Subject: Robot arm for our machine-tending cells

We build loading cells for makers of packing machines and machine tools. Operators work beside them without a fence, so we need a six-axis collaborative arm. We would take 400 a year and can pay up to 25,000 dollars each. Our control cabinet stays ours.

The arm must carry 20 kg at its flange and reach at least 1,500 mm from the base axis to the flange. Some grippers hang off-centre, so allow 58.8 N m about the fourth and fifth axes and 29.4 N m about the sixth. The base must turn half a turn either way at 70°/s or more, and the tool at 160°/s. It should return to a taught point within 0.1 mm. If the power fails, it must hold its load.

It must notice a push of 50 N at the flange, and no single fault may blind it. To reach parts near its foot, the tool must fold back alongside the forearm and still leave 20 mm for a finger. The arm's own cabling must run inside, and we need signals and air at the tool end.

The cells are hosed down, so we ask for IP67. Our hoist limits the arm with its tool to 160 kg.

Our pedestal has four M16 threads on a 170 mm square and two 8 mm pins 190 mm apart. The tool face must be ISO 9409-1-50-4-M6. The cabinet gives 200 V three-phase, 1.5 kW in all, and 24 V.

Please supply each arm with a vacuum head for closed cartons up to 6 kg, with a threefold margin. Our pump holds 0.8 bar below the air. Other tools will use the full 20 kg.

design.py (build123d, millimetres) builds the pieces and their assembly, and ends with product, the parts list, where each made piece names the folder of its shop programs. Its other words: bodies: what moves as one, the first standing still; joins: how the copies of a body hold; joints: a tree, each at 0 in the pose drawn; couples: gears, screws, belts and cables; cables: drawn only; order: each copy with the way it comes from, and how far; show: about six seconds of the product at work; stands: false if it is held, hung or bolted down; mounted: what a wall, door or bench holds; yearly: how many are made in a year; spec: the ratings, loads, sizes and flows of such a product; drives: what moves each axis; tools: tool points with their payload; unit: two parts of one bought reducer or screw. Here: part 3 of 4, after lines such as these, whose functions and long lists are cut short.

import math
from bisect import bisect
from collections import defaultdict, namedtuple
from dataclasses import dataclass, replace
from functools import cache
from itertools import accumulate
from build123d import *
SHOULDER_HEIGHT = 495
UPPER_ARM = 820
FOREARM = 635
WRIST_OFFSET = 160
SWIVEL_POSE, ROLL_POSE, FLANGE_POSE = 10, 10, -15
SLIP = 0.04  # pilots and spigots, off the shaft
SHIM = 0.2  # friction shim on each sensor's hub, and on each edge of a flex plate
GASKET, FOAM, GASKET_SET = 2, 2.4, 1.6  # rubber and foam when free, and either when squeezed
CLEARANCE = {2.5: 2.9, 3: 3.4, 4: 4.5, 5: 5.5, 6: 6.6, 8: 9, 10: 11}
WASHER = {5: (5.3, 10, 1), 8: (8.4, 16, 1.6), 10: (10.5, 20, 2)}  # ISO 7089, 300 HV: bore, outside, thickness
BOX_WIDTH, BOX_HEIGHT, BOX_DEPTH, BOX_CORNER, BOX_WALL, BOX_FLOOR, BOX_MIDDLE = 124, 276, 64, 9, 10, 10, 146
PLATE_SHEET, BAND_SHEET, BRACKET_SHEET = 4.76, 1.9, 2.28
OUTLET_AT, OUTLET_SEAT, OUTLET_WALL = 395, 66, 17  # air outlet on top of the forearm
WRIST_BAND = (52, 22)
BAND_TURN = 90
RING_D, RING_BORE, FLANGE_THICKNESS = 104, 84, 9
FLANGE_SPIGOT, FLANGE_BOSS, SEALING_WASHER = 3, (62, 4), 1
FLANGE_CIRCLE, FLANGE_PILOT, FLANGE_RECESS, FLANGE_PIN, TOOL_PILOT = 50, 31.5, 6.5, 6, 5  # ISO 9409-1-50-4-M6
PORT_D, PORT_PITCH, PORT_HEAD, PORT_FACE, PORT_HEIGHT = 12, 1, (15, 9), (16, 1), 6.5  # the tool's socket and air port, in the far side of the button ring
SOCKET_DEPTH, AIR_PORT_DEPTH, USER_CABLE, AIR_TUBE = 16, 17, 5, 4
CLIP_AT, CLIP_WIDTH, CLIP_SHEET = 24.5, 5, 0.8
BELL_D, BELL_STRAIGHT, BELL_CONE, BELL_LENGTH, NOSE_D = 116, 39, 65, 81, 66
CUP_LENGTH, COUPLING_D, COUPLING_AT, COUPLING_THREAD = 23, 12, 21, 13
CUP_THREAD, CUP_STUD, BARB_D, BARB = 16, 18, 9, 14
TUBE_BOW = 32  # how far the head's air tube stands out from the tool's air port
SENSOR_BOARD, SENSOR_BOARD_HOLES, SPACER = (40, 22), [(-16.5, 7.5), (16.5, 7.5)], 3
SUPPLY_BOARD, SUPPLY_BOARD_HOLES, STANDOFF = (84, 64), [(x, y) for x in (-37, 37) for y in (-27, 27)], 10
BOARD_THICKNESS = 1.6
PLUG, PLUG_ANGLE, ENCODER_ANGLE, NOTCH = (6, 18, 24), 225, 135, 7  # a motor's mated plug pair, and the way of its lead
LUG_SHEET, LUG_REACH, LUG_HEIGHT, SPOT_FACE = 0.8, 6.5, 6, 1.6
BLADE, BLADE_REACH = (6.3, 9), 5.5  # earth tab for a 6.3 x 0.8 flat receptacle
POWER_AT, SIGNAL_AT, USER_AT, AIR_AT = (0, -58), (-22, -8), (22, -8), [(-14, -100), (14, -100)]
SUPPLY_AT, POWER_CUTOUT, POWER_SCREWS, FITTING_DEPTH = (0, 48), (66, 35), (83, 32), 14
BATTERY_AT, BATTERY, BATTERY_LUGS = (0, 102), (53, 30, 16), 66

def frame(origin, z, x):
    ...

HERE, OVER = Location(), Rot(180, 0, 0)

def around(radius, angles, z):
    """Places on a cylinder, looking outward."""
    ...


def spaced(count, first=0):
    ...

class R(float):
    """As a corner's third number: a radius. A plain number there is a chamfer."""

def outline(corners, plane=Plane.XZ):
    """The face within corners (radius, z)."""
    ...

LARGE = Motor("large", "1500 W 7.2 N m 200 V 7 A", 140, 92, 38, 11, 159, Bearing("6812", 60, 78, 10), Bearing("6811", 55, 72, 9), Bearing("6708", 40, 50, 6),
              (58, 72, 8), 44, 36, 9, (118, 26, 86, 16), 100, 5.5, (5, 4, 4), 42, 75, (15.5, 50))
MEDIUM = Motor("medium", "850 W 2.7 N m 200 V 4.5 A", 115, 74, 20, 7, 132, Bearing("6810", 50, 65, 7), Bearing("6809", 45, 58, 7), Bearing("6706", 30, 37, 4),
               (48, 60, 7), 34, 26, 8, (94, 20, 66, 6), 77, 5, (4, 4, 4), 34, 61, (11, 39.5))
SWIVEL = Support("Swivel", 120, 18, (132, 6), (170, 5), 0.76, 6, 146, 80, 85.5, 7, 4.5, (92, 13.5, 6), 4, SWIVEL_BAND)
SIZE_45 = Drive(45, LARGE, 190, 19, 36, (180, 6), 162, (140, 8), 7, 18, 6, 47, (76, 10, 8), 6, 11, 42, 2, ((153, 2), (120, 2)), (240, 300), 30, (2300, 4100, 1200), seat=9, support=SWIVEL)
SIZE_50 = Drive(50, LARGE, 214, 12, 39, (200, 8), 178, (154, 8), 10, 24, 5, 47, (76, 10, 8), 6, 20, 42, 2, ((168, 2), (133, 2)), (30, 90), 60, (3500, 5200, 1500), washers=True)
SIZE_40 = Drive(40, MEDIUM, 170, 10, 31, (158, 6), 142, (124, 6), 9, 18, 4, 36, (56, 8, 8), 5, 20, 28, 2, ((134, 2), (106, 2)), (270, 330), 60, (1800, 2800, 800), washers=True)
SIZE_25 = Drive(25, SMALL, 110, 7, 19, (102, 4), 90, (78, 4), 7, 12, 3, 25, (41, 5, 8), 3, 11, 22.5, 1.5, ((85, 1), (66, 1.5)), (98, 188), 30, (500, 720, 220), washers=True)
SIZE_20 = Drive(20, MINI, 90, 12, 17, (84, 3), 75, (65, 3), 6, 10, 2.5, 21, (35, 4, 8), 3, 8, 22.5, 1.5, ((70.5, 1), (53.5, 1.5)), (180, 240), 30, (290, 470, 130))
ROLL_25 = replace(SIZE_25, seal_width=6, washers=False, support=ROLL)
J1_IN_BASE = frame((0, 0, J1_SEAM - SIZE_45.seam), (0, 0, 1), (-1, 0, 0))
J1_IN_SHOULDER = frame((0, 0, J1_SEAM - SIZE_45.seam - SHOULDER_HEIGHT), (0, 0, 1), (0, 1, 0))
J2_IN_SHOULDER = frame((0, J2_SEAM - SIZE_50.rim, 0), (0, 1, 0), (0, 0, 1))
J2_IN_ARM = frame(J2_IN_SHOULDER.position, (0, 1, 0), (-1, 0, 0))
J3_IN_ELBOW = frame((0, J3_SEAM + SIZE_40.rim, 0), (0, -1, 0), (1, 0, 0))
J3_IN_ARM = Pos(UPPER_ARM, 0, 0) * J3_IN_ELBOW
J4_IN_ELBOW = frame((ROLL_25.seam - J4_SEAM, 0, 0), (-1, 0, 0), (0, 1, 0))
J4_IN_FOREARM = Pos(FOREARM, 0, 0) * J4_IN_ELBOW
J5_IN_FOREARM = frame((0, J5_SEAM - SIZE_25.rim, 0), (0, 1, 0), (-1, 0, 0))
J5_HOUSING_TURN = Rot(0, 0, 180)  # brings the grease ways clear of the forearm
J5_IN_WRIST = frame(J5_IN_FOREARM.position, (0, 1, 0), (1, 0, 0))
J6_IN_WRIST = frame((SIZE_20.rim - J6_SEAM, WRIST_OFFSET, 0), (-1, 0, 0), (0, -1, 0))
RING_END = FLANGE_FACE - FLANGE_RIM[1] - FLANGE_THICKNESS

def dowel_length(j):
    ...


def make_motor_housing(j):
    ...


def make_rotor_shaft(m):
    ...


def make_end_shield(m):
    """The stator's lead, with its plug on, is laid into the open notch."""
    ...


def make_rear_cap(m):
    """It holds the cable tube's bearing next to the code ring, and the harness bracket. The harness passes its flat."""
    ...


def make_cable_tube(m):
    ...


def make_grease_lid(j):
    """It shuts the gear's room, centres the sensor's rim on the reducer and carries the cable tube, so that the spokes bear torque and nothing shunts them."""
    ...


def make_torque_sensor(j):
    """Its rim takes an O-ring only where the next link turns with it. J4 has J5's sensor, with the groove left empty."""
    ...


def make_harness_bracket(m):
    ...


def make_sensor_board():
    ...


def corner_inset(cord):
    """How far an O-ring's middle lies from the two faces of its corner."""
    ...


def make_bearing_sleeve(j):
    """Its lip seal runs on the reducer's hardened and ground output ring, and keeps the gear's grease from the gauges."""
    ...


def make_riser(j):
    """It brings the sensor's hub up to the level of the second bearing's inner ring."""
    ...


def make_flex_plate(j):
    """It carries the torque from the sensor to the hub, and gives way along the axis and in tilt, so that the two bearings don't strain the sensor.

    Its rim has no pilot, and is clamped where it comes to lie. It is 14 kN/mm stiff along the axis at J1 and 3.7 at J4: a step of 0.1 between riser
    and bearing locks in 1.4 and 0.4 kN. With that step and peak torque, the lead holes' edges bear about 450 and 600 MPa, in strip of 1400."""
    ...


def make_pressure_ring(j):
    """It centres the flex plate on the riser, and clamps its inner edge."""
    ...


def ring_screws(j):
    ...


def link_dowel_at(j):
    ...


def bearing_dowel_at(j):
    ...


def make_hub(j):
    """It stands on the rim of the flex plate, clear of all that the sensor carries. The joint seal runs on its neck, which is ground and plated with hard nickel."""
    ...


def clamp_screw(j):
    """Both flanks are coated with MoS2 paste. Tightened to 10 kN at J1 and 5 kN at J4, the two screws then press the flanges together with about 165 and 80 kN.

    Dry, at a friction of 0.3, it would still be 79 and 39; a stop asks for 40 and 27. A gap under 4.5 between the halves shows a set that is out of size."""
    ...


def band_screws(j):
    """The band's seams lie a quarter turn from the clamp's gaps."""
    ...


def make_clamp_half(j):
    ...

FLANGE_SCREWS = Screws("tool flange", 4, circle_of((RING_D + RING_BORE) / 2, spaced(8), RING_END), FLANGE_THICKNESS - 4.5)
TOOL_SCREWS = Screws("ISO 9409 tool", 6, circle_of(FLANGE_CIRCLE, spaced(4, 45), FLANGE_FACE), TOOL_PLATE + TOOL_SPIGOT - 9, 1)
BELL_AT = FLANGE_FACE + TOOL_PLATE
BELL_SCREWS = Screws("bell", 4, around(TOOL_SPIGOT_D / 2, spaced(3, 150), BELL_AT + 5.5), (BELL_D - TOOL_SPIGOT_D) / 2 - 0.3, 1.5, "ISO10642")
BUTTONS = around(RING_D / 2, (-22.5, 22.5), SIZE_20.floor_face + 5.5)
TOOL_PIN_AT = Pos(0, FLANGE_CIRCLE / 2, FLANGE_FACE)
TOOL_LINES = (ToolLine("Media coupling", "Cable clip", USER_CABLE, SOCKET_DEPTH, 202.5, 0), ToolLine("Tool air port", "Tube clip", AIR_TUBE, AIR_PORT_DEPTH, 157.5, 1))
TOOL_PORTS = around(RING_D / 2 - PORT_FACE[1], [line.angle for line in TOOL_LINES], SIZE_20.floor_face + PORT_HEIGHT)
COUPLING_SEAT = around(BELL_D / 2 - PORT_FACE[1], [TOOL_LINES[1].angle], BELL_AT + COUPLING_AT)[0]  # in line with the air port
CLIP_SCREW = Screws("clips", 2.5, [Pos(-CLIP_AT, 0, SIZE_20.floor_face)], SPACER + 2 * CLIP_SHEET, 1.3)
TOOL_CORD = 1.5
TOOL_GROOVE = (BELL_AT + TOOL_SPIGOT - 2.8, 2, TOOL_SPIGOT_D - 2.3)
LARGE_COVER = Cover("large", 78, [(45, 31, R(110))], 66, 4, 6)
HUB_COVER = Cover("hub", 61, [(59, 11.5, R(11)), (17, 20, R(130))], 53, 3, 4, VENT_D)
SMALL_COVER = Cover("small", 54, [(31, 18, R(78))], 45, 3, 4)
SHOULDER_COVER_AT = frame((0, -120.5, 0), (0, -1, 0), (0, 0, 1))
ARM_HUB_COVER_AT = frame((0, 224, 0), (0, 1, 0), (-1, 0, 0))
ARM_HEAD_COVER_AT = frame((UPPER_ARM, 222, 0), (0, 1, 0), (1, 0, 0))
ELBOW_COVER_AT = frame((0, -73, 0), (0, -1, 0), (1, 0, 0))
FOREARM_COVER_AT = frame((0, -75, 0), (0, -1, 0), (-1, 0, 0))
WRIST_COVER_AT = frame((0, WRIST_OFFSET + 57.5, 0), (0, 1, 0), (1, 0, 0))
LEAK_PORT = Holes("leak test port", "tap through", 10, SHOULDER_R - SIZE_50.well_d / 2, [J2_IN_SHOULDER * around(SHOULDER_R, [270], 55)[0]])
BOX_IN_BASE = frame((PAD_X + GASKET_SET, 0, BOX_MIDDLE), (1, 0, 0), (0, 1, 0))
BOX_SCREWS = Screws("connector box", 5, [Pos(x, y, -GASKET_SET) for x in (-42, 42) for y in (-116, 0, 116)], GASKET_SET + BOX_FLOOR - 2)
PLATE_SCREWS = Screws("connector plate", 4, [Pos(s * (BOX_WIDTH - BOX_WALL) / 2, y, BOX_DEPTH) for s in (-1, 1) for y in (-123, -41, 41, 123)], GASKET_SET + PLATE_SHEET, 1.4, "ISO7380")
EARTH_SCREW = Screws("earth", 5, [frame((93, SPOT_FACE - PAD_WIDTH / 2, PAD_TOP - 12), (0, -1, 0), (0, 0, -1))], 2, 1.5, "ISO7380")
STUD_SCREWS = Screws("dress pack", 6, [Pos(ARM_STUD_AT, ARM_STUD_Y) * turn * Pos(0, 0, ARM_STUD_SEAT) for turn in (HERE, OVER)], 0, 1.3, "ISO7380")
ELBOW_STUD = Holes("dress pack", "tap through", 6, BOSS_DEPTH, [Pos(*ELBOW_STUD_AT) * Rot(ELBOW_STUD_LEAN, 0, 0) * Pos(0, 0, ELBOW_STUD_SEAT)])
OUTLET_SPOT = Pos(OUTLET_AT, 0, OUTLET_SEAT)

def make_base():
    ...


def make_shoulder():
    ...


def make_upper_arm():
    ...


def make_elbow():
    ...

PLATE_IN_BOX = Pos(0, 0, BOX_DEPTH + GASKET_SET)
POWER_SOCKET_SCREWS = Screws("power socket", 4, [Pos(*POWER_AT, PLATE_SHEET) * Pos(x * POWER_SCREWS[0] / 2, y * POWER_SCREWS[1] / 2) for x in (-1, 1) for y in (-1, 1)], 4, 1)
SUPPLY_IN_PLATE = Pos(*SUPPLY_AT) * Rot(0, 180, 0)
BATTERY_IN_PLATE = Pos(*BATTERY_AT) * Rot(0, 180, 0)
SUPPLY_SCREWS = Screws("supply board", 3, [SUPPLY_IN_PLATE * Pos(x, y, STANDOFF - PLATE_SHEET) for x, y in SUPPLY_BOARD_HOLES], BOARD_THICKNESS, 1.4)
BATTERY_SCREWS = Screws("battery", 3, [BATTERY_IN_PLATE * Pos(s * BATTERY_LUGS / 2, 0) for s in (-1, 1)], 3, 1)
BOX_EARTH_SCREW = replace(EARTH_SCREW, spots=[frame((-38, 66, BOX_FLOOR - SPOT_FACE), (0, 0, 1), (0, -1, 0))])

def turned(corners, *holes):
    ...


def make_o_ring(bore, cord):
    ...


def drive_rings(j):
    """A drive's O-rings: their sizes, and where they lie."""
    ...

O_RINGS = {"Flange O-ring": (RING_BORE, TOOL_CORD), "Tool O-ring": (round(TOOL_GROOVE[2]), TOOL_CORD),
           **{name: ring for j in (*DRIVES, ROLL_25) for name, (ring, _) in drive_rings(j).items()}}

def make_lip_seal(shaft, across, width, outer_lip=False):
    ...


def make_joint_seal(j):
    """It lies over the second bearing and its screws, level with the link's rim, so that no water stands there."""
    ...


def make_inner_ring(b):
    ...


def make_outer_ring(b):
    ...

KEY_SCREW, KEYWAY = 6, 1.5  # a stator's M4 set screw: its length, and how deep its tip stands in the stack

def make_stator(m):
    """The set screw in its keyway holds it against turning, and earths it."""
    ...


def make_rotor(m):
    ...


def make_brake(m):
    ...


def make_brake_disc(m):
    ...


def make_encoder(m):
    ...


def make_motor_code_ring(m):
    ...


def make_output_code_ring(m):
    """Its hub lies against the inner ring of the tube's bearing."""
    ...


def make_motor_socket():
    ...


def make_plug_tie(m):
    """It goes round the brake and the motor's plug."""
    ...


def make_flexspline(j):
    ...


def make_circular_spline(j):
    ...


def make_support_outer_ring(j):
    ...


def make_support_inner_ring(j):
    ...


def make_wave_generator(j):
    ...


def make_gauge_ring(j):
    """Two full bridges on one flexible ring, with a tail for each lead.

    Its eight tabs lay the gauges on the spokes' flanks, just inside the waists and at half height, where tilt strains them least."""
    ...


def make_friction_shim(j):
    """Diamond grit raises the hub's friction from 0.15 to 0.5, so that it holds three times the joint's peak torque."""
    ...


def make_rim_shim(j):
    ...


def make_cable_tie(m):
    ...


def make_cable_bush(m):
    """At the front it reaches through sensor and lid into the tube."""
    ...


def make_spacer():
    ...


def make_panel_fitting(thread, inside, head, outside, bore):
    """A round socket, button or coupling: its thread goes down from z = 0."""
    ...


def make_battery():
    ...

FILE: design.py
def make_battery_holder():
    with BuildPart() as part:
        with BuildSketch():
            RectangleRounded(BATTERY_LUGS + 9, 12, 3)
            with GridLocations(BATTERY_LUGS, 1, 2, 1):
                Circle(CLEARANCE[3] / 2, mode=Mode.SUBTRACT)
        extrude(amount=3)
        with BuildSketch():
            RectangleRounded(BATTERY[0] + 4, BATTERY[1] + 4, 9)
        extrude(amount=4)
        side, top = BATTERY[1] / 2, BATTERY[2] + 1.1
        for s in (-1, 1):
            catch = [(side, 1), (side + 1.5, 1), (side + 1.5, top + 2), (side + 0.4, top + 2), (side - 0.6, top + 0.3), (side - 0.6, top), (side, top)]
            extrude(outline([(s * y, z) for y, z in catch], Plane.YZ), 7, both=True)
        add(make_battery(), mode=Mode.SUBTRACT)
    return part.part


def make_media_coupling():
    """Its shell is screwed in from outside. Its insert is crimped on the user cable, and clicks into the shell from inside while the flange is off."""
    return make_panel_fitting(PORT_D, SOCKET_DEPTH, *PORT_HEAD, 10)


def make_line_clip(line):
    """A P-clip, with its eye on the origin and its loop along X."""
    aside = CLIP_AT * math.sin(math.radians(line.angle - 180))
    height = PORT_HEIGHT - SPACER - line.layer * CLIP_SHEET
    with BuildPart() as part:
        with BuildSketch():
            Circle(CLIP_WIDTH / 2)
            with Locations((0, aside / 2)):
                Rectangle(CLIP_WIDTH, abs(aside))
            Circle(CLEARANCE[CLIP_SCREW.d] / 2, mode=Mode.SUBTRACT)
        extrude(amount=CLIP_SHEET)
        with BuildSketch(Plane.YZ), Locations((aside, height)):
            Circle(line.d / 2 + CLIP_SHEET)
            Circle(line.d / 2, mode=Mode.SUBTRACT)
        extrude(amount=CLIP_WIDTH / 2, both=True)
    return part.part


def make_earth_tab():
    with BuildPart() as part:
        with BuildSketch():
            Circle(4)
            Rectangle(BLADE_REACH, BLADE[0], align=(Align.MIN, Align.CENTER))
            Circle(2.15, mode=Mode.SUBTRACT)
        extrude(amount=LUG_SHEET)
        with Locations((BLADE_REACH, 0, BLADE[1] / 2)):
            Box(LUG_SHEET, *BLADE)
    return part.part


def make_bond_lug():
    with BuildPart() as part:
        with BuildSketch():
            Circle(4)
            Rectangle(LUG_REACH, 3, align=(Align.MIN, Align.CENTER))
            Circle(2.15, mode=Mode.SUBTRACT)
        extrude(amount=LUG_SHEET)
        with Locations((LUG_REACH, 0, LUG_HEIGHT / 2)):
            Cylinder(1.7, LUG_HEIGHT)
    return part.part


def make_earth_lug():
    with BuildPart() as part:
        with BuildSketch():
            Circle(5)
            Circle(2.65, mode=Mode.SUBTRACT)
        extrude(amount=1)
        extrude(outline([(4, 0), (5, 0), (5.4, 0.7), (16, 0.7), (16, 5), (8, 5), (8, 1.7), (5.2, 1.7), (4.8, 1), (4, 1)]), 2.5, both=True)
    return part.part


def make_air_outlet():
    """A cap closes its barb until a tool needs a second line."""
    with BuildPart() as part:
        revolve(outline([(2, -9), (5, -9, 0.5), (5, 0), (8, 0), (8, 5), (6, 6), (6, 20, R(4)), (0, 20), (0, 14), (2, 14)]), Axis.Z)
        with BuildSketch(Plane.YZ), Locations((0, 12)):
            Circle(BARB_D / 2)
        extrude(amount=-6 - BARB)
        with BuildSketch(Plane.YZ), Locations((0, 12)):
            Circle(1.9)
        extrude(amount=-4 - BARB, mode=Mode.SUBTRACT)
    return part.part


def make_bell_coupling():
    """A narrow ring in its bore stops the tube's end."""
    r, tube, (head, high) = COUPLING_D / 2, AIR_TUBE / 2, PORT_HEAD
    return turned([(3, -COUPLING_THREAD), (r, -COUPLING_THREAD, 0.8), (r, 0), (head / 2, 0), (head / 2, high, 0.6), (tube, high), (tube, high / 3),
                   (1.3, high / 3), (1.3, high / 3 - 1), (3, high / 3 - 1)])


def make_suction_cup():
    r = NOSE_D / 2
    return turned([(4, -CUP_STUD), (CUP_THREAD / 2, -CUP_STUD, 0.8), (CUP_THREAD / 2, 0), (r - 1, 0), (r - 1, 7, R(2)), (r - 4, 11, R(1.5)), (r - 1, 15, R(2)), (r - 1, CUP_LENGTH), (r - 3, CUP_LENGTH), (r - 9, 7), (4, 7)])


# ------------------------------------------------------------------ where the links stand
BASE_AT = Rot(0, 0, -SWIVEL_POSE)
SHOULDER_AT = Pos(0, 0, SHOULDER_HEIGHT)
ARM_AT = frame((0, 0, SHOULDER_HEIGHT), (-1, 0, 0), (0, 0, 1))
ELBOW_AT = Pos(0, 0, SHOULDER_HEIGHT + UPPER_ARM)
FOREARM_AT = ELBOW_AT * Pos(-FOREARM, 0, 0) * Rot(-ROLL_POSE, 0, 0)
WRIST_AT = FOREARM_AT
FLANGE_AT = WRIST_AT * J6_IN_WRIST * Rot(0, 0, FLANGE_POSE)
BOX_AT = BASE_AT * BOX_IN_BASE
PLATE_AT = BOX_AT * PLATE_IN_BOX

# on, moves: bodies; seat, out: the drive's frame in each; way: +1 if the axis points toward the output; rated and peak in N m, speed in degrees a second
Joint = namedtuple("Joint", "name drive on moves seat out way pose range ratio rated peak speed")
JOINTS = J1, J2, J3, J4, J5, J6 = (
    Joint("J1", SIZE_45, "base", "shoulder", BASE_AT * J1_IN_BASE, SHOULDER_AT * J1_IN_SHOULDER, 1, SWIVEL_POSE, (-210, 210), 160, 810, 1140, 80),
    Joint("J2", SIZE_50, "shoulder", "upper arm", SHOULDER_AT * J2_IN_SHOULDER, ARM_AT * J2_IN_ARM, -1, 0, (-180, 180), 160, 920, 1530, 80),
    Joint("J3", SIZE_40, "upper arm", "elbow", ARM_AT * J3_IN_ARM, ELBOW_AT * J3_IN_ELBOW, -1, 0, (-67, 247), 160, 345, 840, 120),
    Joint("J4", ROLL_25, "elbow", "forearm", ELBOW_AT * J4_IN_ELBOW, FOREARM_AT * J4_IN_FOREARM, 1, ROLL_POSE, (-210, 210), 120, 87, 215, 130),
    Joint("J5", SIZE_25, "forearm", "wrist", FOREARM_AT * J5_IN_FOREARM, WRIST_AT * J5_IN_WRIST, 1, 0, (-180, 180), 100, 80, 190, 180),
    Joint("J6", SIZE_20, "wrist", "flange", WRIST_AT * J6_IN_WRIST, FLANGE_AT, 1, FLANGE_POSE, (-210, 210), 100, 52, 105, 180))

# ------------------------------------------------------------------ the copies, in the order of assembly
PLACES, BODIES, JOINS, NAMED = defaultdict(list), defaultdict(list), [], {}


def xyz(vector, digits=3):
    return [round(v, digits) + 0.0 for v in vector]


def up(at):
    return at.z_axis.direction


def copy_of(piece, body, at):
    PLACES[piece].append(at)
    BODIES[body].append(f"{piece}-{len(PLACES[piece])}")
    return BODIES[body][-1]


def put(names, way=None, travel=300, **more):
    step = {"put": [names] if isinstance(names, str) else list(names), **more}
    return {**step, "from": xyz(way, 6), "travel": travel} if way else step


def screwed(screws, body, at, travel=200):
    """Steps that drive a set of screws: one for each direction."""
    ways = defaultdict(list)
    for head in screws.heads(at):
        ways[tuple(xyz(up(head), 6))].append(copy_of(screws.piece, body, head))
    washers = [copy_of(f"Washer M{screws.d}", body, head * Pos(0, 0, -WASHER[screws.d][2])) for head in screws.heads(at) if screws.washers]
    return [put(names, way, travel) for way, heads in ways.items() for names in (washers, heads) if names]


def joined(name, to, how):
    JOINS.append([name, to, how])
    return name


def bracketed(m, body, at):
    bracket = copy_of(f"Harness bracket {m.name}", body, at)
    tie = joined(copy_of(f"Cable tie {m.name}", body, at), bracket, "tie")
    lift, inward = xyz(up(at) * 8), xyz(at.x_axis.direction * -10)
    return [put(bracket, path=[lift, inward, xyz(up(at) * 300)]), *screwed(m.bracket_screws, body, at), put(tie, in_place="tied")]


def bearing_in(b, joint, z, housing, shaft):
    at = joint.seat * Pos(0, 0, z)
    return [joined(copy_of(f"Bearing {b.name} outer ring", joint.on, at), housing, "glue"), joined(copy_of(f"Bearing {b.name} inner ring", f"{joint.name} rotor", at), shaft, "press")]


def o_ring(joint, name, moves, **way):
    """It is laid into its groove from the front, unless it must be stretched over a rim."""
    body, at = (joint.moves, joint.out) if moves else (joint.on, joint.seat)
    return put(copy_of(name, body, at * drive_rings(joint.drive)[name][1]), **(way or {"way": up(at)}))


def set_screw(body, at, d, length, tip):
    """tip: how far under the place its tip stops."""
    top = at * Pos(0, 0, length - tip)
    return put(copy_of(f"Set screw M{d}x{length}", body, top), up(top), 40)


def bond_steps(screw, body, at, terminal="Bond lug"):
    return [put(copy_of(terminal, body, at * screw.spots[0]), up(at * screw.spots[0])), *screwed(screw, body, at)]


def dowel_in(j, body, top, holder):
    """It stands out of its holder's face by a little less than its diameter."""
    return joined(copy_of(f"Dowel {j.dowel}x{dowel_length(j)}", body, top * Pos(0, 0, j.dowel - 1 - dowel_length(j))), holder, "press")


def pinned(group, parts, d, body, face, deeper=0):
    """A dowel is pressed halfway into the last of the parts on the bench, so that the press's force passes no bearing."""
    dowel = joined(copy_of(f"Dowel {d}x{2 * d}", body, face * Pos(0, 0, -d - deeper)), parts[-1], "press")
    return {"group": group, "steps": [put(parts), put(dowel, up(face))]}


def drive_steps(joint, turn=HERE):
    """A drive is built and screwed together on the bench, slid into its link onto a film of flange sealant, and bolted. turn: of its housing."""
    name, j, fixed, moving, seat, out = joint[:6]
    m, rotor, front, link, case = j.motor, f"{name} rotor", up(seat), f"{fixed.capitalize()}-1", seat * turn
    housing, shield, cap = copy_of(f"Motor housing {j.size}", fixed, case), copy_of(f"End shield {m.name}", fixed, seat), copy_of(f"Rear cap {m.name}", fixed, seat)
    shaft, sensor = copy_of(f"Rotor shaft {m.name}", rotor, seat), copy_of(f"Torque sensor {j.size}", moving, out)
    stator, magnets = joined(copy_of(f"Stator {m.name}", fixed, case), housing, "glue"), joined(copy_of(f"Rotor {m.name}", rotor, seat), shaft, "glue")
    lid = joined(copy_of(f"Grease lid {j.size}", moving, out), sensor, "glue")
    tube, brake_size = joined(copy_of(f"Cable tube {m.name}", moving, out), lid, "glue"), "swivel" if joint is J1 else m.name
    brake, disc = copy_of(f"Brake {brake_size}", fixed, seat), copy_of(f"Brake disc {brake_size}", rotor, seat)
    reducer = [copy_of(f"Flexspline {j.size}", fixed, case), copy_of(f"Circular spline {j.size}", moving, out), copy_of(f"Wave generator {j.size}", rotor, seat)]
    tail = [joined(copy_of(f"Bearing {m.tail.name} outer ring", fixed, seat * Pos(0, 0, m.tail_seat)), cap, "press"), copy_of(f"Bearing {m.tail.name} inner ring", moving, out * Pos(0, 0, m.tail_seat))]
    plug, plug_tie = copy_of("Motor socket", fixed, seat * m.plug_at), joined(copy_of(f"Plug tie {m.name}", fixed, seat), brake, "tie")
    joined(plug_tie, plug, "tie")
    NAMED[name] = {"motor": [stator, magnets], "reducer": [reducer[2], reducer[1]]}
    rings = [[put(copy_of(f"{piece} code ring {m.name}", body, at), -front), set_screw(body, at * hole.places[0], hole.d, 5, hole.depth + SLIP / 2)]
             for piece, body, at, hole in zip(("Motor", "Output"), (rotor, moving), (seat, out), m.code_screws)]
    sleeves = [sleeve_group(joint)] if j.support else []
    groups = [
        *sleeves,
        {"group": f"{name} rotor", "steps": [put(shaft), put(magnets, -front), put(bearing_in(m.rear, joint, m.rear_seat, shield, shaft), -front),
                                             put(bearing_in(m.front, joint, 0, housing, shaft), front)]},
        {"group": f"{name} cap", "steps": [put(cap), put(tail, front)]},
        {"group": f"{name} sensor", "steps": [put(sensor), put(dowel_in(j, moving, out * j.dowel_at, sensor), front), put(joined(copy_of(f"Gauge ring {j.size}", moving, out), sensor, "glue"), front),
                                              put(lid, -front), put(tube, -front), put(joined(copy_of(f"Cable bush {m.name}", moving, out * Pos(0, 0, j.hub_face + 3)), sensor, "press"), front),
                                              *([] if j.support else [o_ring(joint, f"Sensor O-ring {j.size}", True, in_place="opened")])]},
        {"group": f"{name} drive", "steps": [
            put(housing), put(stator, -front), set_screw(fixed, case * m.key_at, 4, KEY_SCREW, (m.body_d - m.stator_d) / 2 + KEYWAY), put(f"@{name} rotor", -front), put(shield, -front),
            *screwed(m.shield_screws, fixed, seat), *bond_steps(m.bond_screw, fixed, seat), *(bond_steps(m.tab_screw, fixed, seat, "Earth tab") if joint is not J1 else []),
            put(joined(copy_of(f"Shaft seal {m.name}", fixed, seat * Pos(0, 0, m.seal_seat + m.seal[2]) * OVER), housing, "press"), front),
            o_ring(joint, f"Housing O-ring {j.size}", False), put(reducer, front), *[put(f"@{sleeve['group']}", front) for sleeve in sleeves],
            *screwed(j.retaining_screws, fixed, case), *screwed(m.wave_screws, rotor, seat),
            put(joined(copy_of(f"Tube seal {m.name}", rotor, seat * Pos(0, 0, j.face - 4) * OVER), reducer[2], "press"), front),
            o_ring(joint, f"Lid O-ring {j.size}", True), o_ring(joint, f"Face O-ring {j.size}", True), put(f"@{name} sensor", front), *screwed(j.output_screws, moving, out),
            put([brake, disc], -front), *rings[0], put(copy_of(f"Encoder {m.name}", fixed, seat), -front), *rings[1],
            put(f"@{name} cap", -front), *screwed(m.brake_screws, fixed, seat),
            put(joined(copy_of(f"Cable bush {m.name}", moving, out * Pos(0, 0, m.tail_seat) * OVER), tube, "press"), -front),
            put(plug, -front), put(plug_tie, in_place="tied"), *bracketed(m, fixed, seat * m.back_frame)]}]
    fitted = [put(dowel_in(j, fixed, case * j.clock_at, link), front), put(f"@{name} drive", front)]
    if j.support:
        return [*groups, *fitted, *support_steps(joint, link)]
    seal = joined(copy_of(f"Output seal {j.size}", fixed, seat * Pos(0, 0, j.rim - 0.5 - j.seal_width)), link, "press")
    return [*groups, *fitted, *screwed(j.fixed_screws, fixed, seat), put(seal, front)]


def sleeve_group(joint):
    j, s = joint.drive, joint.drive.support.name
    sleeve = copy_of(f"{s} sleeve", joint.on, joint.seat)
    seal = joined(copy_of(f"{s} grease seal", joint.on, joint.seat * Pos(0, 0, j.ring_top + 0.5)), sleeve, "press")
    return {"group": f"{joint.name} sleeve", "steps": [put(sleeve), put(seal, -up(joint.seat))]}


def support_steps(joint, link):
    """The second bearing takes its dowel on the bench, with an anvil under its inner ring. It goes on under the reducer's screws, and the joint seal over them.

    Before the screws are tightened, a dial gauge on the sensor is turned round the bearing's bore, and the bearing is set true to the reducer's axis within 0.01."""
    _, j, fixed, moving, seat, out = joint[:6]
    s = j.support.name
    rings = [copy_of(f"{s} bearing outer ring", fixed, seat), copy_of(f"{s} bearing inner ring", moving, out)]
    return [pinned(f"{joint.name} bearing", rings, j.support.dowel, moving, out * bearing_dowel_at(j)), put(f"@{joint.name} bearing", up(seat)), *screwed(j.fixed_screws, fixed, seat),
            put(joined(copy_of(f"{s} joint seal", fixed, seat * Pos(0, 0, j.rim - j.seal_width)), link, "press"), up(seat))]


def shim_step(joint, z):
    return put(copy_of(f"Friction shim {joint.drive.size}", joint.moves, joint.out * Pos(0, 0, z)), up(joint.out))


def floor_steps(joint):
    """A floor takes the sensor's two boards and, short of J6, the link's earth and the harness bracket."""
    j, body, out = joint.drive, joint.moves, joint.out
    boards = [put([copy_of("Spacer", body, out * s) for s in j.board_screws.spots], up(out)),
              put([copy_of("Sensor board", body, out * b * Pos(0, 0, SPACER)) for b in j.boards], up(out)), *screwed(j.board_screws, body, out)]
    return boards if joint is J6 else [*bond_steps(j.bond_screw, body, out), *boards, *bracketed(j.motor, body, out * Pos(0, 0, j.floor_face))]


def output_steps(joint, piece, at):
    """The next piece goes on the sensor's hub."""
    j, body, out = joint.drive, joint.moves, joint.out
    return [shim_step(joint, j.shim_seat), put(copy_of(piece, body, at), up(out)), *screwed(j.hub_screws, body, out), *floor_steps(joint)]


def hub_steps(joint):
    """The flex plate is bolted to the sensor first. The hub's screws then clamp its rim to the bearing."""
    j, body, out = joint.drive, joint.moves, joint.out
    s, front = j.support, up(out)
    riser, hub = copy_of(f"{s.name} riser", body, out), copy_of(f"{s.name} hub", body, out)
    return [{"group": f"{joint.name} riser", "steps": [put(riser), put(dowel_in(j, body, out * j.dowel_at * Pos(0, 0, j.inner_top - j.hub_face), riser), front)]},
            pinned(f"{joint.name} hub", [hub], s.dowel, body, out * link_dowel_at(j), 0.5), shim_step(joint, j.shim_seat), put(f"@{joint.name} riser", front), shim_step(joint, j.inner_top - SHIM),
            put(copy_of(f"{s.name} flex plate", body, out * Pos(0, 0, j.inner_top)), front), put(copy_of(f"{s.name} pressure ring", body, out), front), *screwed(j.hub_screws, body, out),
            put(copy_of(f"{s.name} rim shim", body, out * Pos(0, 0, j.plate_top)), front), put(f"@{joint.name} hub", front), *screwed(ring_screws(j), body, out), *floor_steps(joint)]


def clamp_steps(joint, link):
    """A hub goes on the bearing, the link on the hub's spigot and dowel, and the clamp, with its flanks greased, round both."""
    j, body, out = joint.drive, joint.moves, joint.out
    s, halves = j.support, [out * Rot(0, 0, a) for a in spaced(2)]
    hub = hub_steps(joint)
    clamps = [copy_of(f"{s.name} clamp half", body, h) for h in halves]
    return [*hub, o_ring(joint, f"{s.name} hub O-ring", True), put(link, up(out)),
            *[put(c, h.y_axis.direction, s.band[0] + 10) for c, h in zip(clamps, halves)], *[step for h in halves for step in screwed(clamp_screw(j), body, h, 80)]]


def forearm_group():
    """The air tube has a loop of slack, and is pushed home in the outlet through the forearm's open end."""
    return {"group": "forearm", "steps": [put(copy_of("Forearm", "forearm", FOREARM_AT)), put(copy_of("Air outlet", "forearm", FOREARM_AT * OUTLET_SPOT), up(FOREARM_AT), 40)]}


def cover_steps(c, body, at):
    top = at * Pos(0, 0, GASKET_SET)
    cover = copy_of(f"Cover {c.name}", body, top)
    vent = top * Pos(0, 0, c.dome[-1][1])
    vented = [{"group": "vented cover", "steps": [put(cover), put(copy_of("Breather", body, vent), up(at), 30),
                                                  put(copy_of("Lock nut M6", body, vent * Pos(0, 0, -c.wall - 0.01) * OVER), -up(at), 30)]}] if c.vent else []
    return [*vented, put(copy_of(f"Cover gasket {c.name}", body, at), up(at)), put("@vented cover" if c.vent else cover, up(at)), *screwed(c.screws, body, at, 60)]


def band_steps(joint):
    j = joint.drive
    (r, width), piece = j.support.band, f"{j.support.name} band half"
    halves = [joint.out * Rot(0, 0, BAND_TURN + a) * Pos(0, 0, j.next_face + width / 2) for a in (0, 180)]
    return [*[put(copy_of(piece, joint.moves, h), h.y_axis.direction, r + 10) for h in halves], *screwed(band_screws(j), joint.moves, joint.out, 20)]


GREASE_PLUGS = {6: 9, 8: 6, 10: 10}  # lengths


def plug_steps(joint, d=6, turn=HERE):
    """Each plug's soft tip shuts its grease way. To grease, one makes room for the gun's nozzle, and the other for the old grease."""
    j = joint.drive
    tops = [joint.seat * turn * p for p in around(j.across / 2 + GREASE_PLUGS[d], j.ways, j.way_z)]
    return [put(copy_of(f"Grease plug M{d}", joint.on, at), up(at), 40) for at in tops]


def blank_step(piece, body, at):
    return put(copy_of(piece, body, at * Pos(0, 0, -0.8)), up(at), 30)


def fitting_steps(piece, nut, spot):
    at = PLATE_AT * Pos(spot)
    return [put(copy_of(piece, "base", at * Pos(0, 0, PLATE_SHEET)), up(at), 60), put(copy_of(nut, "base", at * OVER), -up(at), 60)]


def earth_steps(screw, at):
    seat = at * screw.spots[0]
    return [put(copy_of("Serrated washer", "base", seat), up(seat), 80), put(copy_of("Earth lug", "base", seat * Pos(0, 0, 1)), up(seat), 80), *screwed(screw, "base", at, 80)]


def box_steps():
    out, plate = up(BOX_AT), copy_of("Connector plate", "base", PLATE_AT)
    holder = copy_of("Battery holder", "base", PLATE_AT * BATTERY_IN_PLATE)
    standoffs = [joined(copy_of("Standoff", "base", PLATE_AT * SUPPLY_IN_PLATE * Pos(x, y, -PLATE_SHEET)), plate, "press") for x, y in SUPPLY_BOARD_HOLES]
    return [put(copy_of("Box gasket", "base", BOX_AT * Pos(0, 0, -GASKET_SET)), out), put(copy_of("Connector box", "base", BOX_AT), out), *screwed(BOX_SCREWS, "base", BOX_AT),
            *earth_steps(BOX_EARTH_SCREW, BOX_AT),
            {"group": "connector plate", "steps": [
                put(plate), put(standoffs, out, 30), put(copy_of("Power socket", "base", PLATE_AT * Pos(*POWER_AT, PLATE_SHEET)), out, 60), *screwed(POWER_SOCKET_SCREWS, "base", PLATE_AT),
                *fitting_steps("Signal socket", "Lock nut M16", SIGNAL_AT), *fitting_steps("User socket", "Lock nut M16", USER_AT),
                *[step for spot in AIR_AT for step in fitting_steps("Air coupling", "Lock nut M12", spot)],
                put(copy_of("Supply board", "base", PLATE_AT * SUPPLY_IN_PLATE * Pos(0, 0, STANDOFF - PLATE_SHEET)), -out, 60), *screwed(SUPPLY_SCREWS, "base", PLATE_AT),
                put(holder, -out, 60), *screwed(BATTERY_SCREWS, "base", PLATE_AT),
                put(joined(copy_of("Battery", "base", PLATE_AT * BATTERY_IN_PLATE), holder, "snap"), -out, 60)]},
            put(copy_of("Plate gasket", "base", BOX_AT * Pos(0, 0, BOX_DEPTH)), out), put("@connector plate", out), *screwed(PLATE_SCREWS, "base", BOX_AT),
            *earth_steps(EARTH_SCREW, BASE_AT)]


def tool_line_steps():
    """The ports are screwed in first. Cable and tube are plugged into them in the open ring, and only then clipped down."""
    at, foot = FLANGE_AT, FLANGE_AT * CLIP_SCREW.spots[0]
    return [*[put(copy_of(line.port, "flange", at * port), up(at * port), 40) for line, port in zip(TOOL_LINES, TOOL_PORTS)], put(copy_of("Spacer", "flange", foot), up(at)),
            *[put(copy_of(line.clip, "flange", foot * Pos(0, 0, SPACER + line.layer * CLIP_SHEET) * Rot(0, 0, line.angle)), up(at)) for line in TOOL_LINES],
            *screwed(CLIP_SCREW, "flange", at)]


def flange_steps():
    at, front = FLANGE_AT, up(FLANGE_AT)
    flange, plate = copy_of("Tool flange", "flange", at), copy_of("Tool plate", "flange", at)
    return [*[put(copy_of("Teach button", "flange", at * b), up(at * b), 30) for b in BUTTONS], *tool_line_steps(),
            put(copy_of("Flange O-ring", "flange", at * Pos(0, 0, RING_END - corner_inset(TOOL_CORD))), front),
            pinned("tool flange", [flange], FLANGE_PIN, "flange", at * TOOL_PIN_AT), put("@tool flange", front), *screwed(FLANGE_SCREWS, "flange", at), put(plate, front),
            put([copy_of("Sealing washer", "flange", head * Pos(0, 0, -SEALING_WASHER)) for head in TOOL_SCREWS.heads(at)], front), *screwed(TOOL_SCREWS, "flange", at),
            put(copy_of("Tool O-ring", "flange", at * Pos(0, 0, TOOL_GROOVE[0])), in_place="opened"), put(copy_of("Vacuum bell", "flange", at), front),
            *screwed(BELL_SCREWS, "flange", at, 30), put(copy_of("Bell coupling", "flange", at * COUPLING_SEAT), up(at * COUPLING_SEAT), 30),
            put(copy_of("Suction cup", "flange", at * Pos(0, 0, BELL_AT + BELL_LENGTH)), front, 60)]


ORDER = [
    put(copy_of("Base", "base", BASE_AT)),
    *drive_steps(J1), *clamp_steps(J1, copy_of("Shoulder", "shoulder", SHOULDER_AT)),
    *drive_steps(J2), *output_steps(J2, "Upper arm", ARM_AT),
    *drive_steps(J3), *output_steps(J3, "Elbow", ELBOW_AT),
    *drive_steps(J4), forearm_group(), *clamp_steps(J4, "@forearm"),
    *drive_steps(J5, J5_HOUSING_TURN), *output_steps(J5, "Wrist", WRIST_AT),
    *drive_steps(J6), put(joined(copy_of("Wrist band", "wrist", J6.seat * Pos(0, 0, SIZE_20.rim - WRIST_BAND[1])), "Wrist-1", "glue"), up(J6.seat)),
    *output_steps(J6, "Button ring", FLANGE_AT), *flange_steps(), *box_steps(),
    *cover_steps(LARGE_COVER, "shoulder", SHOULDER_AT * SHOULDER_COVER_AT), *cover_steps(LARGE_COVER, "upper arm", ARM_AT * ARM_HUB_COVER_AT),
    *cover_steps(LARGE_COVER, "upper arm", ARM_AT * ARM_HEAD_COVER_AT), *cover_steps(SMALL_COVER, "elbow", ELBOW_AT * ELBOW_COVER_AT),
    *cover_steps(HUB_COVER, "forearm", FOREARM_AT * FOREARM_COVER_AT), *cover_steps(SMALL_COVER, "wrist", WRIST_AT * WRIST_COVER_AT),
    *band_steps(J1), *band_steps(J4),
    *plug_steps(J1, 8), *plug_steps(J2), *plug_steps(J3), *plug_steps(J4), *plug_steps(J5, turn=J5_HOUSING_TURN), *plug_steps(J6),
    blank_step("Grease plug M10", "shoulder", SHOULDER_AT * LEAK_PORT.places[0]), blank_step("Set screw M6x6", "elbow", ELBOW_AT * ELBOW_STUD.places[0]),
    *screwed(STUD_SCREWS, "upper arm", ARM_AT, 30)]

# ------------------------------------------------------------------ the harness
SLOTS = {"user": (-2.1, 0), "flange air": (2.6, 0), "bus A": (0.9, 3), "bus B": (0.9, -3), "outlet air": (4.6, 4),
         "J6": (-3.4, 5.2), "J6 encoder": (1.2, 6.4), "J5": (-3.4, -5.2), "J5 encoder": (1.2, -6.4), "J4": (5.3, -4.3), "J4 encoder": (-6.7, 0),
         "J3": (8.6, 0.4), "J3 encoder": (-8, 3.8), "J2": (-9.6, -5), "J2 encoder": (5.5, -8.8)}  # side by side in J1's tube
MOTOR_CABLE = {"J1": 7, "J2": 7, "J3": 6, "J4": 5, "J5": 5, "J6": 5}
LEAVES_AFTER = (0, 1, 3, 0, 2, 0)  # bends of the bundle in a link, before the cables of its own drive turn off
ENCODER_CABLE, BUS_CABLE, EARTH_LEAD, THIN_LEAD = 3.5, 2.5, 2, 1.5
BEND = 3.1  # the least radius, in diameters
SENSOR_PLUGS = {"gauges": (-20, -7), "bus in": (-4.5, -11), "bus out": (4.5, -11), "keys": (20, -7)}
SUPPLY_PLUGS = {"signal": (0, -3), "battery": (0, 27), "bus A": (-34, -4), "bus B": (34, -4),
                **{f"J{k + 1}": (15 * (k % 3 - 1), -16 - 10 * (k // 3)) for k in range(6)}}

# Through each link: its frame, the bundle's bend radius, and its corners from one cable tube to the next.
WAYS = {"shoulder": (SHOULDER_AT, 29, [(0, 0, -105), (0, -47, -102), (0, -117, -43), (0, -117, 0)]),
        "upper arm": (ARM_AT, 22, [(0, 180, 0), (640, 180, 0), (700, 196, 0), (757, 196, 0), (783, 240, 0), (UPPER_ARM, 240, 0)]),
        "elbow": (ELBOW_AT, 22, [(0, 0, 0)]),
        "forearm": (FOREARM_AT, 22, [(280, 0, 0), (130, -37, 0), (54, -37, 0), (33, -65, 0), (0, -65, 0)]),
        "wrist": (WRIST_AT, 21, [(0, WRIST_OFFSET, 0)])}
BASE_WAY = (32, [(0, 0, 24), (100, 0, 55)])


def spot(at, *point):
    return (at * Pos(*point)).position


def laid(body, corners, radius, offset=Vector()):
    """The points at which a cable's straights and bends meet, and its place in the bundle at the end."""
    ways = [(b - a).normalized() for a, b in zip(corners, corners[1:])]
    points = [(body, corners[0] + offset, ways[0])]
    for corner, u, v in zip(corners[1:], ways, ways[1:]):
        angle = u.get_angle(v)
        reach = radius * math.tan(math.radians(angle / 2))
        points.append((body, corner - u * reach + offset, u))
        offset = offset.rotate(Axis((0, 0, 0), u.cross(v)), angle) if angle > 0.01 else offset
        points.append((body, corner + v * reach + offset, v))
    return [*points, (body, corners[-1] + offset, ways[-1])], offset


def cable(d, finish, points):
    kept = [p for p, onward in zip(points, points[1:]) if (onward[1] - p[1]).length > 0.25] + points[-1:]
    return {"d": d, "finish": finish, "through": [[body, xyz(p, 2), xyz(way)] for body, p, way in kept]}


def from_plate(x, y):
    return ("base", spot(PLATE_AT, x, y, PLATE_SHEET - FITTING_DEPTH), -up(PLATE_AT))


def through_link(k, offset):
    """From the floor at one joint into the tube of the next, joint k."""
    before, after = JOINTS[k - 1:k + 1]
    at, radius, corners = WAYS[after.on]
    return laid(after.on, [spot(before.out, 0, 0, before.drive.floor_face), *[spot(at, *c) for c in corners], spot(after.seat, 0, 0, after.drive.motor.back + 7)], radius, offset)


def trunk(name, links, bends=None):
    """A cable's way along the bundle from the base's window through so many links; in the last it takes only so many bends.

    Also gives its place in the bundle as it leaves each tube."""
    radius, corners = BASE_WAY
    offsets = [Vector(*SLOTS[name])]
    rising, _ = laid("base", [spot(J1.seat, 0, 0, LARGE.back + 7), *[spot(BASE_AT, *c) for c in corners]], radius, offsets[0])
    points = [(body, p, -way) for body, p, way in rising[::-1]]
    for k in range(1, links + 1):
        run, offset = through_link(k, offsets[-1])
        points += run if bends is None or k < links else run[:1 + 2 * bends]
        offsets.append(offset)
    return points, offsets


def supply_plug(name, aside=0):
    return spot(PLATE_AT * SUPPLY_IN_PLATE * Pos(aside, 0), *SUPPLY_PLUGS[name], STANDOFF - PLATE_SHEET + BOARD_THICKNESS + 6)


def from_supply(name, d, points):
    """From the supply board down the box, and on along the points."""
    start, (_, first, way) = supply_plug(name), points[0]
    return laid("base", [start, start - up(PLATE_AT) * 20, first - way * 36, first], BEND * d)[0][:-1] + points

def to_socket(joint, d, points, place, size, side):
    """Leads a cable on to a socket on a motor: from behind at J4 and J6, and along the brake's rim at the others.

    place: the socket's middle; size: half its width and length; side: 1 or -1, toward the harness."""
    at, (_, last, way) = joint.seat * place, points[-1]
    if joint in (J4, J6):
        end, behind = spot(at, 0, 0, -size[1]), spot(at, 0, 0, joint.drive.motor.back - 10 - place.position.Z)
        return points[:-1] + laid(joint.on, [last, last + way * (end - last).dot(way), behind, end], BEND * d)[0]
    beside = spot(at, 0, side * place.position.project_to_plane(Plane.XY).length, 0)
    return points[:-1] + laid(joint.on, [last, last + way * 12, beside, spot(at, 0, side * size[0], 0)], BEND * d)[0]


def to_motor(joint, d, points):
    m = joint.drive.motor
    entry = m.plug_at.position.Z - m.brake_back + 4.5  # behind the plug's tie
    return to_socket(joint, d, points, m.plug_at * Pos(0, 0, -entry), (PLUG[1] / 2, PLUG[2] - entry), -1)


def motor_cable(k):
    joint = JOINTS[k]
    d, start = MOTOR_CABLE[joint.name], from_plate(POWER_AT[0] + (0, 22, -22, 12, -12, 0)[k], POWER_AT[1] + (11, 0, 0, 0, 0, -4)[k])
    return cable(d, "orange plastic", to_motor(joint, d, [start, *trunk(joint.name, k, LEAVES_AFTER[k])[0]] if k else [start]))


def encoder_cable(k):
    joint = JOINTS[k]
    points = trunk(f"{joint.name} encoder", k, LEAVES_AFTER[k])[0] if k else [("base", spot(BASE_AT, 104, 0, 84), -up(PLATE_AT))]
    return cable(ENCODER_CABLE, "green plastic", to_socket(joint, ENCODER_CABLE, from_supply(joint.name, ENCODER_CABLE, points), joint.drive.motor.encoder_socket, (4.5, 3), 1))


def board_plug(joint, channel, name, aside=0):
    return spot(joint.out * joint.drive.boards[channel] * Pos(0, aside), *SENSOR_PLUGS[name], SPACER + BOARD_THICKNESS + 1.5)


def sensor_bus(channel):
    """It is chained from board to board: the cable that comes and the one that goes on each have a socket of their own."""
    name, radius = f"bus {'AB'[channel]}", BEND * BUS_CABLE
    way, lengths = from_supply(name, BUS_CABLE, trunk(name, 0)[0]), []
    for k, (joint, offset) in enumerate(zip(JOINTS, trunk(name, 5)[1]), 1):
        plug, root, rise = board_plug(joint, channel, "bus in"), spot(joint.out, 0, 0, joint.drive.hub_face) + offset, up(joint.out)
        corner = root + rise * (plug - root).dot(rise)
        lengths.append(cable(BUS_CABLE, "violet plastic", way + laid(joint.moves, [root, corner, plug], radius)[0]))
        if joint is not J6:
            way = laid(joint.moves, [board_plug(joint, channel, "bus out"), corner, corner + rise * radius], radius)[0]
            way += [p for p in through_link(k, offset)[0] if (p[1] - corner).dot(rise) > radius + 1]
    return lengths


def to_flange(name, start, k):
    (points, offsets), line, port, rise = trunk(name, 5), TOOL_LINES[k], FLANGE_AT * TOOL_PORTS[k], up(FLANGE_AT)
    clip = CLIP_AT * math.cos(math.radians(line.angle - 180)) - CLIP_WIDTH / 2
    bend = spot(FLANGE_AT, 0, 0, SIZE_20.floor_face + PORT_HEIGHT - clip + offsets[-1].dot(up(port))) + offsets[-1]
    return [start, *points, ("flange", bend, rise), *[("flange", spot(port, 0, 0, z), up(port)) for z in (clip + PORT_FACE[1] - RING_D / 2, -line.depth)]]


def to_outlet(start):
    points, _ = trunk("outlet air", 4, 0)
    end, bight = spot(FOREARM_AT * OUTLET_SPOT, 0, 0, -9), spot(FOREARM_AT, OUTLET_AT - 90, 0, 34)
    (_, last, way), height = points[-1], up(FOREARM_AT)
    turn = last + way * (bight - last).dot(way)
    return [start, *points[:-1], *laid("forearm", [last, turn, bight, end + height * (bight - end).dot(height), end], 14)[0]]


def drive_leads(joint):
    """Stator and end shield to the motor's plug, the brake's two cores past it to their own socket, and each bridge to its board."""
    j, m, seat, out = joint.drive, joint.drive.motor, joint.seat, joint.out

    def straight(d, finish, place, to):
        start = (seat * place).position
        return cable(d, finish, laid(joint.on, [start, start + up(seat) * (to - place.position.Z)], 0)[0])

    leads = [straight(m.lead, "red plastic", m.plug_at, m.stack_rear - m.winding), straight(2, "red plastic", m.brake_socket * Pos(-1, 0, -3), m.plug_at.position.Z - PLUG[2] + 4),
             straight(THIN_LEAD, "yellow plastic", m.bond_screw.spots[0] * Pos(LUG_REACH, 0, LUG_HEIGHT), m.plug_at.position.Z)]
    for channel, hole in enumerate(j.leads):
        corners = [spot(out * hole, 0, 0, z) for z in (-j.floor - 0.7, SPACER + BOARD_THICKNESS + 1.5)]
        leads.append(cable(THIN_LEAD, "grey plastic", laid(joint.moves, [*corners, board_plug(joint, channel, "gauges")], BEND * THIN_LEAD)[0]))
    return leads


def link_earth(k):
    """A link's lug is wired along the cable of the motor that it holds, to a latching flag receptacle on that motor's earth tab."""
    before, joint = JOINTS[k - 1:k + 1]
    lug, offset = spot(before.out * before.drive.bond_screw.spots[0], LUG_REACH, 0, LUG_HEIGHT), trunk(joint.name, k - 1)[1][-1]
    (body, first, way), *onward = through_link(k, offset + offset.normalized() * (MOTOR_CABLE[joint.name] + EARTH_LEAD) / 2)[0][2:]
    beside = [(body, first + way * 60, way), *onward[:2 * LEAVES_AFTER[k] - 2]] if LEAVES_AFTER[k] > 1 else []
    *points, (_, last, way) = (body, lug, up(before.out)), *beside
    blade = joint.seat * joint.drive.motor.tab_screw.spots[0] * Pos(BLADE_REACH, 0, BLADE[1])
    end, along = blade.position, (blade.position - last).dot(way)
    corners = [last + way * along, spot(blade, 0, 0, 35)] if joint in (J4, J6) else [last + way * 12, end + joint.seat.x_axis.direction * -10]
    return cable(EARTH_LEAD, "yellow plastic", points + laid(body, [last, *corners, end], BEND * EARTH_LEAD)[0])


def key_lead(button, aside):
    start, plug = spot(FLANGE_AT * button, 0, 0, -14), board_plug(J6, 0, "keys", aside)
    across = FLANGE_AT.x_axis.direction * (5 + 2 * (1 - aside))
    return cable(THIN_LEAD, "grey plastic", laid("flange", [start, spot(FLANGE_AT * button, 0, 0, -19) + up(FLANGE_AT) * 1.2, plug + across, plug], BEND * THIN_LEAD)[0])


def loop_in_box(d, finish, a, b):
    inward = -up(PLATE_AT)
    deep = max(a.dot(inward), b.dot(inward)) + 3.3 * d + 2
    return cable(d, finish, laid("base", [a, *[p + inward * (deep - p.dot(inward)) for p in (a, b)], b], 3.3 * d)[0])


def harness():
    lug = BASE_AT * EARTH_SCREW.spots[0] * Pos(0, 0, 1)
    port, coupling, stop = FLANGE_AT * TOOL_PORTS[1], FLANGE_AT * COUPLING_SEAT, PORT_HEAD[1] / 3
    bow = [spot(port, 0, 0, stop), spot(port, 0, 0, TUBE_BOW), spot(coupling, 0, 0, TUBE_BOW - (BELL_D - RING_D) / 2), spot(coupling, 0, 0, stop)]
    earth = [spot(lug, 16, 0, 3), spot(lug, 34, 0, 4), Vector(45, -108, 205), Vector(130, -112, 145), Vector(50, -130, 95), Vector(90, -160, 2.2), Vector(130, -200, 2.2)]
    box_lug = BOX_AT * BOX_EARTH_SCREW.spots[0] * Pos(0, 0, 1)
    bond = [from_plate(-28, POWER_AT[1] + 12)[1], spot(BOX_AT, -28, POWER_AT[1] + 12, 34), spot(box_lug, 40, 0, 3), spot(box_lug, 16, 0, 3)]
    return [*[lead(k) for lead in (motor_cable, encoder_cable) for k in range(len(JOINTS))], *sensor_bus(0), *sensor_bus(1),
            cable(USER_CABLE, "black plastic", to_flange("user", from_plate(*USER_AT), 0)),
            cable(AIR_TUBE, "blue plastic", to_flange("flange air", from_plate(*AIR_AT[0]), 1)), cable(AIR_TUBE, "blue plastic", to_outlet(from_plate(*AIR_AT[1]))),
            loop_in_box(6, "green plastic", from_plate(*SIGNAL_AT)[1], supply_plug("signal")),
            *[loop_in_box(THIN_LEAD, f"{colour} plastic", spot(PLATE_AT * BATTERY_IN_PLATE, 8 * side, -8, BATTERY[2] + 1), supply_plug("battery", side))
              for colour, side in (("red", -1), ("black", 1))],
            *[lead for joint in JOINTS for lead in drive_leads(joint)], *[link_earth(k) for k in range(1, len(JOINTS))],
            *[key_lead(button, aside) for button, aside in zip(BUTTONS, (-1, 1))],
            cable(AIR_TUBE, "blue plastic", laid("flange", bow, 14)[0]), cable(4, "black rubber", laid("base", earth, 16)[0]),
            cable(4, "yellow plastic", laid("base", bond, 13)[0])]


def copies(piece, shape):
    return [at * shape for at in PLACES[piece]]


if __name__ == "__main__":
    assembly = Compound(children=[
        *copies("Base", make_base()),  # Base
        *copies("Motor housing 45", make_motor_housing(SIZE_45)),  # Motor housing 45
        *copies("End shield large", make_end_shield(LARGE)),  # End shield large
        *copies("Rear cap large", make_rear_cap(LARGE)),  # Rear cap large
        *copies("Rotor shaft large", make_rotor_shaft(LARGE)),  # Rotor shaft large
        *copies("Torque sensor 45", make_torque_sensor(SIZE_45)),  # Torque sensor 45
        *copies("Stator large", make_stator(LARGE)),  # Stator large
        *copies("Rotor large", make_rotor(LARGE)),  # Rotor large
        *copies("Grease lid 45", make_grease_lid(SIZE_45)),  # Grease lid 45
        *copies("Cable tube large", make_cable_tube(LARGE)),  # Cable tube large
        *copies("Brake swivel", make_brake(LARGE)),  # Brake swivel
        *copies("Brake large", make_brake(LARGE)),  # Brake large
        *copies("Flexspline 45", make_flexspline(SIZE_45)),  # Flexspline 45
        *copies("Circular spline 45", make_circular_spline(SIZE_45)),  # Circular spline 45
        *copies("Wave generator 45", make_wave_generator(SIZE_45)),  # Wave generator 45
        *copies("Bearing 6708 outer ring", make_outer_ring(LARGE.tail)),  # Bearing 6708 outer ring
        *copies("Bearing 6708 inner ring", make_inner_ring(LARGE.tail)),  # Bearing 6708 inner ring
        *copies("Motor socket", make_motor_socket()),  # Motor socket
        *copies("Plug tie large", make_plug_tie(LARGE)),  # Plug tie large
        *copies("Motor code ring large", make_motor_code_ring(LARGE)),  # Motor code ring large
        *copies("Output code ring large", make_output_code_ring(LARGE)),  # Output code ring large
        *copies("Bearing 6811 outer ring", make_outer_ring(LARGE.rear)),  # Bearing 6811 outer ring
        *copies("Bearing 6811 inner ring", make_inner_ring(LARGE.rear)),  # Bearing 6811 inner ring
        *copies("Bearing 6812 outer ring", make_outer_ring(LARGE.front)),  # Bearing 6812 outer ring
        *copies("Bearing 6812 inner ring", make_inner_ring(LARGE.front)),  # Bearing 6812 inner ring
        *copies("Gauge ring 45", make_gauge_ring(SIZE_45)),  # Gauge ring 45
        *copies("Cable bush large", make_cable_bush(LARGE)),  # Cable bush large
        *copies("Bond lug", make_bond_lug()),  # Bond lug
        *copies("Earth tab", make_earth_tab()),  # Earth tab
        *copies("Shaft seal large", make_lip_seal(*LARGE.seal)),  # Shaft seal large
        *copies("Housing O-ring 45", make_o_ring(*O_RINGS["Housing O-ring 45"])),  # Housing O-ring 45
        *copies("Tube seal large", make_lip_seal(LARGE.tube_d, LARGE.wave_recess, 4)),  # Tube seal large
        *copies("Lid O-ring 45", make_o_ring(*O_RINGS["Lid O-ring 45"])),  # Lid O-ring 45
        *copies("Face O-ring 45", make_o_ring(*O_RINGS["Face O-ring 45"])),  # Face O-ring 45
        *copies("Brake disc swivel", make_brake_disc(LARGE)),  # Brake disc swivel
        *copies("Brake disc large", make_brake_disc(LARGE)),  # Brake disc large
        *copies("Encoder large", make_encoder(LARGE)),  # Encoder large
        *copies("Harness bracket large", make_harness_bracket(LARGE)),  # Harness bracket large
        *copies("Cable tie large", make_cable_tie(LARGE)),  # Cable tie large
        *copies("Swivel sleeve", make_bearing_sleeve(SIZE_45)),  # Swivel sleeve
        *copies("Swivel grease seal", make_lip_seal(SIZE_45.output_d, *SWIVEL.grease_seal)),  # Swivel grease seal
        *copies("Swivel bearing outer ring", make_support_outer_ring(SIZE_45)),  # Swivel bearing outer ring
        *copies("Swivel bearing inner ring", make_support_inner_ring(SIZE_45)),  # Swivel bearing inner ring
        *copies("Swivel joint seal", make_joint_seal(SIZE_45)),  # Swivel joint seal
        *copies("Swivel riser", make_riser(SIZE_45)),  # Swivel riser
        *copies("Swivel flex plate", make_flex_plate(SIZE_45)),  # Swivel flex plate
        *copies("Swivel pressure ring", make_pressure_ring(SIZE_45)),  # Swivel pressure ring
        *copies("Swivel rim shim", make_rim_shim(SIZE_45)),  # Swivel rim shim
        *copies("Shoulder", make_shoulder()),  # Shoulder
        *copies("Friction shim 45", make_friction_shim(SIZE_45)),  # Friction shim 45
        *copies("Swivel hub", make_hub(SIZE_45)),  # Swivel hub
        *copies("Spacer", make_spacer()),  # Spacer
        *copies("Sensor board", make_sensor_board()),  # Sensor board
        *copies("Swivel clamp half", make_clamp_half(SIZE_45)),  # Swivel clamp half
        *copies("Swivel hub O-ring", make_o_ring(*O_RINGS["Swivel hub O-ring"])),  # Swivel hub O-ring
        *copies("Motor housing 50", make_motor_housing(SIZE_50)),  # Motor housing 50
        *copies("Torque sensor 50", make_torque_sensor(SIZE_50)),  # Torque sensor 50
        *copies("Grease lid 50", make_grease_lid(SIZE_50)),  # Grease lid 50
        *copies("Flexspline 50", make_flexspline(SIZE_50)),  # Flexspline 50
        *copies("Circular spline 50", make_circular_spline(SIZE_50)),  # Circular spline 50
        *copies("Wave generator 50", make_wave_generator(SIZE_50)),  # Wave generator 50
        *copies("Gauge ring 50", make_gauge_ring(SIZE_50)),  # Gauge ring 50
        *copies("Sensor O-ring 50", make_o_ring(*O_RINGS["Sensor O-ring 50"])),  # Sensor O-ring 50
        *copies("Housing O-ring 50", make_o_ring(*O_RINGS["Housing O-ring 50"])),  # Housing O-ring 50
        *copies("Lid O-ring 50", make_o_ring(*O_RINGS["Lid O-ring 50"])),  # Lid O-ring 50
        *copies("Face O-ring 50", make_o_ring(*O_RINGS["Face O-ring 50"])),  # Face O-ring 50
        *copies("Output seal 50", make_lip_seal(SIZE_50.output_d, SIZE_50.seal_d, SIZE_50.seal_width)),  # Output seal 50
        *copies("Friction shim 50", make_friction_shim(SIZE_50)),  # Friction shim 50
        *copies("Upper arm", make_upper_arm()),  # Upper arm
        *copies("Motor housing 40", make_motor_housing(SIZE_40)),  # Motor housing 40
        *copies("End shield medium", make_end_shield(MEDIUM)),  # End shield medium
        *copies("Rear cap medium", make_rear_cap(MEDIUM)),  # Rear cap medium
        *copies("Rotor shaft medium", make_rotor_shaft(MEDIUM)),  # Rotor shaft medium
        *copies("Torque sensor 40", make_torque_sensor(SIZE_40)),  # Torque sensor 40
        *copies("Stator medium", make_stator(MEDIUM)),  # Stator medium
        *copies("Rotor medium", make_rotor(MEDIUM)),  # Rotor medium
        *copies("Grease lid 40", make_grease_lid(SIZE_40)),  # Grease lid 40
        *copies("Cable tube medium", make_cable_tube(MEDIUM)),  # Cable tube medium
        *copies("Brake medium", make_brake(MEDIUM)),  # Brake medium
        *copies("Flexspline 40", make_flexspline(SIZE_40)),  # Flexspline 40
        *copies("Circular spline 40", make_circular_spline(SIZE_40)),  # Circular spline 40
        *copies("Wave generator 40", make_wave_generator(SIZE_40)),  # Wave generator 40
        *copies("Bearing 6706 outer ring", make_outer_ring(MEDIUM.tail)),  # Bearing 6706 outer ring
        *copies("Bearing 6706 inner ring", make_inner_ring(MEDIUM.tail)),  # Bearing 6706 inner ring
        *copies("Plug tie medium", make_plug_tie(MEDIUM)),  # Plug tie medium
        *copies("Motor code ring medium", make_motor_code_ring(MEDIUM)),  # Motor code ring medium
        *copies("Output code ring medium", make_output_code_ring(MEDIUM)),  # Output code ring medium
        *copies("Bearing 6809 outer ring", make_outer_ring(MEDIUM.rear)),  # Bearing 6809 outer ring
        *copies("Bearing 6809 inner ring", make_inner_ring(MEDIUM.rear)),  # Bearing 6809 inner ring
        *copies("Bearing 6810 outer ring", make_outer_ring(MEDIUM.front)),  # Bearing 6810 outer ring
        *copies("Bearing 6810 inner ring", make_inner_ring(MEDIUM.front)),  # Bearing 6810 inner ring
        *copies("Gauge ring 40", make_gauge_ring(SIZE_40)),  # Gauge ring 40
        *copies("Cable bush medium", make_cable_bush(MEDIUM)),  # Cable bush medium
        *copies("Sensor O-ring 40", make_o_ring(*O_RINGS["Sensor O-ring 40"])),  # Sensor O-ring 40
        *copies("Shaft seal medium", make_lip_seal(*MEDIUM.seal)),  # Shaft seal medium
        *copies("Housing O-ring 40", make_o_ring(*O_RINGS["Housing O-ring 40"])),  # Housing O-ring 40
        *copies("Tube seal medium", make_lip_seal(MEDIUM.tube_d, MEDIUM.wave_recess, 4)),  # Tube seal medium
        *copies("Lid O-ring 40", make_o_ring(*O_RINGS["Lid O-ring 40"])),  # Lid O-ring 40
        *copies("Face O-ring 40", make_o_ring(*O_RINGS["Face O-ring 40"])),  # Face O-ring 40
        *copies("Brake disc medium", make_brake_disc(MEDIUM)),  # Brake disc medium
        *copies("Encoder medium", make_encoder(MEDIUM)),  # Encoder medium
        *copies("Harness bracket medium", make_harness_bracket(MEDIUM)),  # Harness bracket medium
        *copies("Cable tie medium", make_cable_tie(MEDIUM)),  # Cable tie medium
        *copies("Output seal 40", make_lip_seal(SIZE_40.output_d, SIZE_40.seal_d, SIZE_40.seal_width)),  # Output seal 40
        *copies("Friction shim 40", make_friction_shim(SIZE_40)),  # Friction shim 40
        *copies("Elbow", make_elbow()),  # Elbow
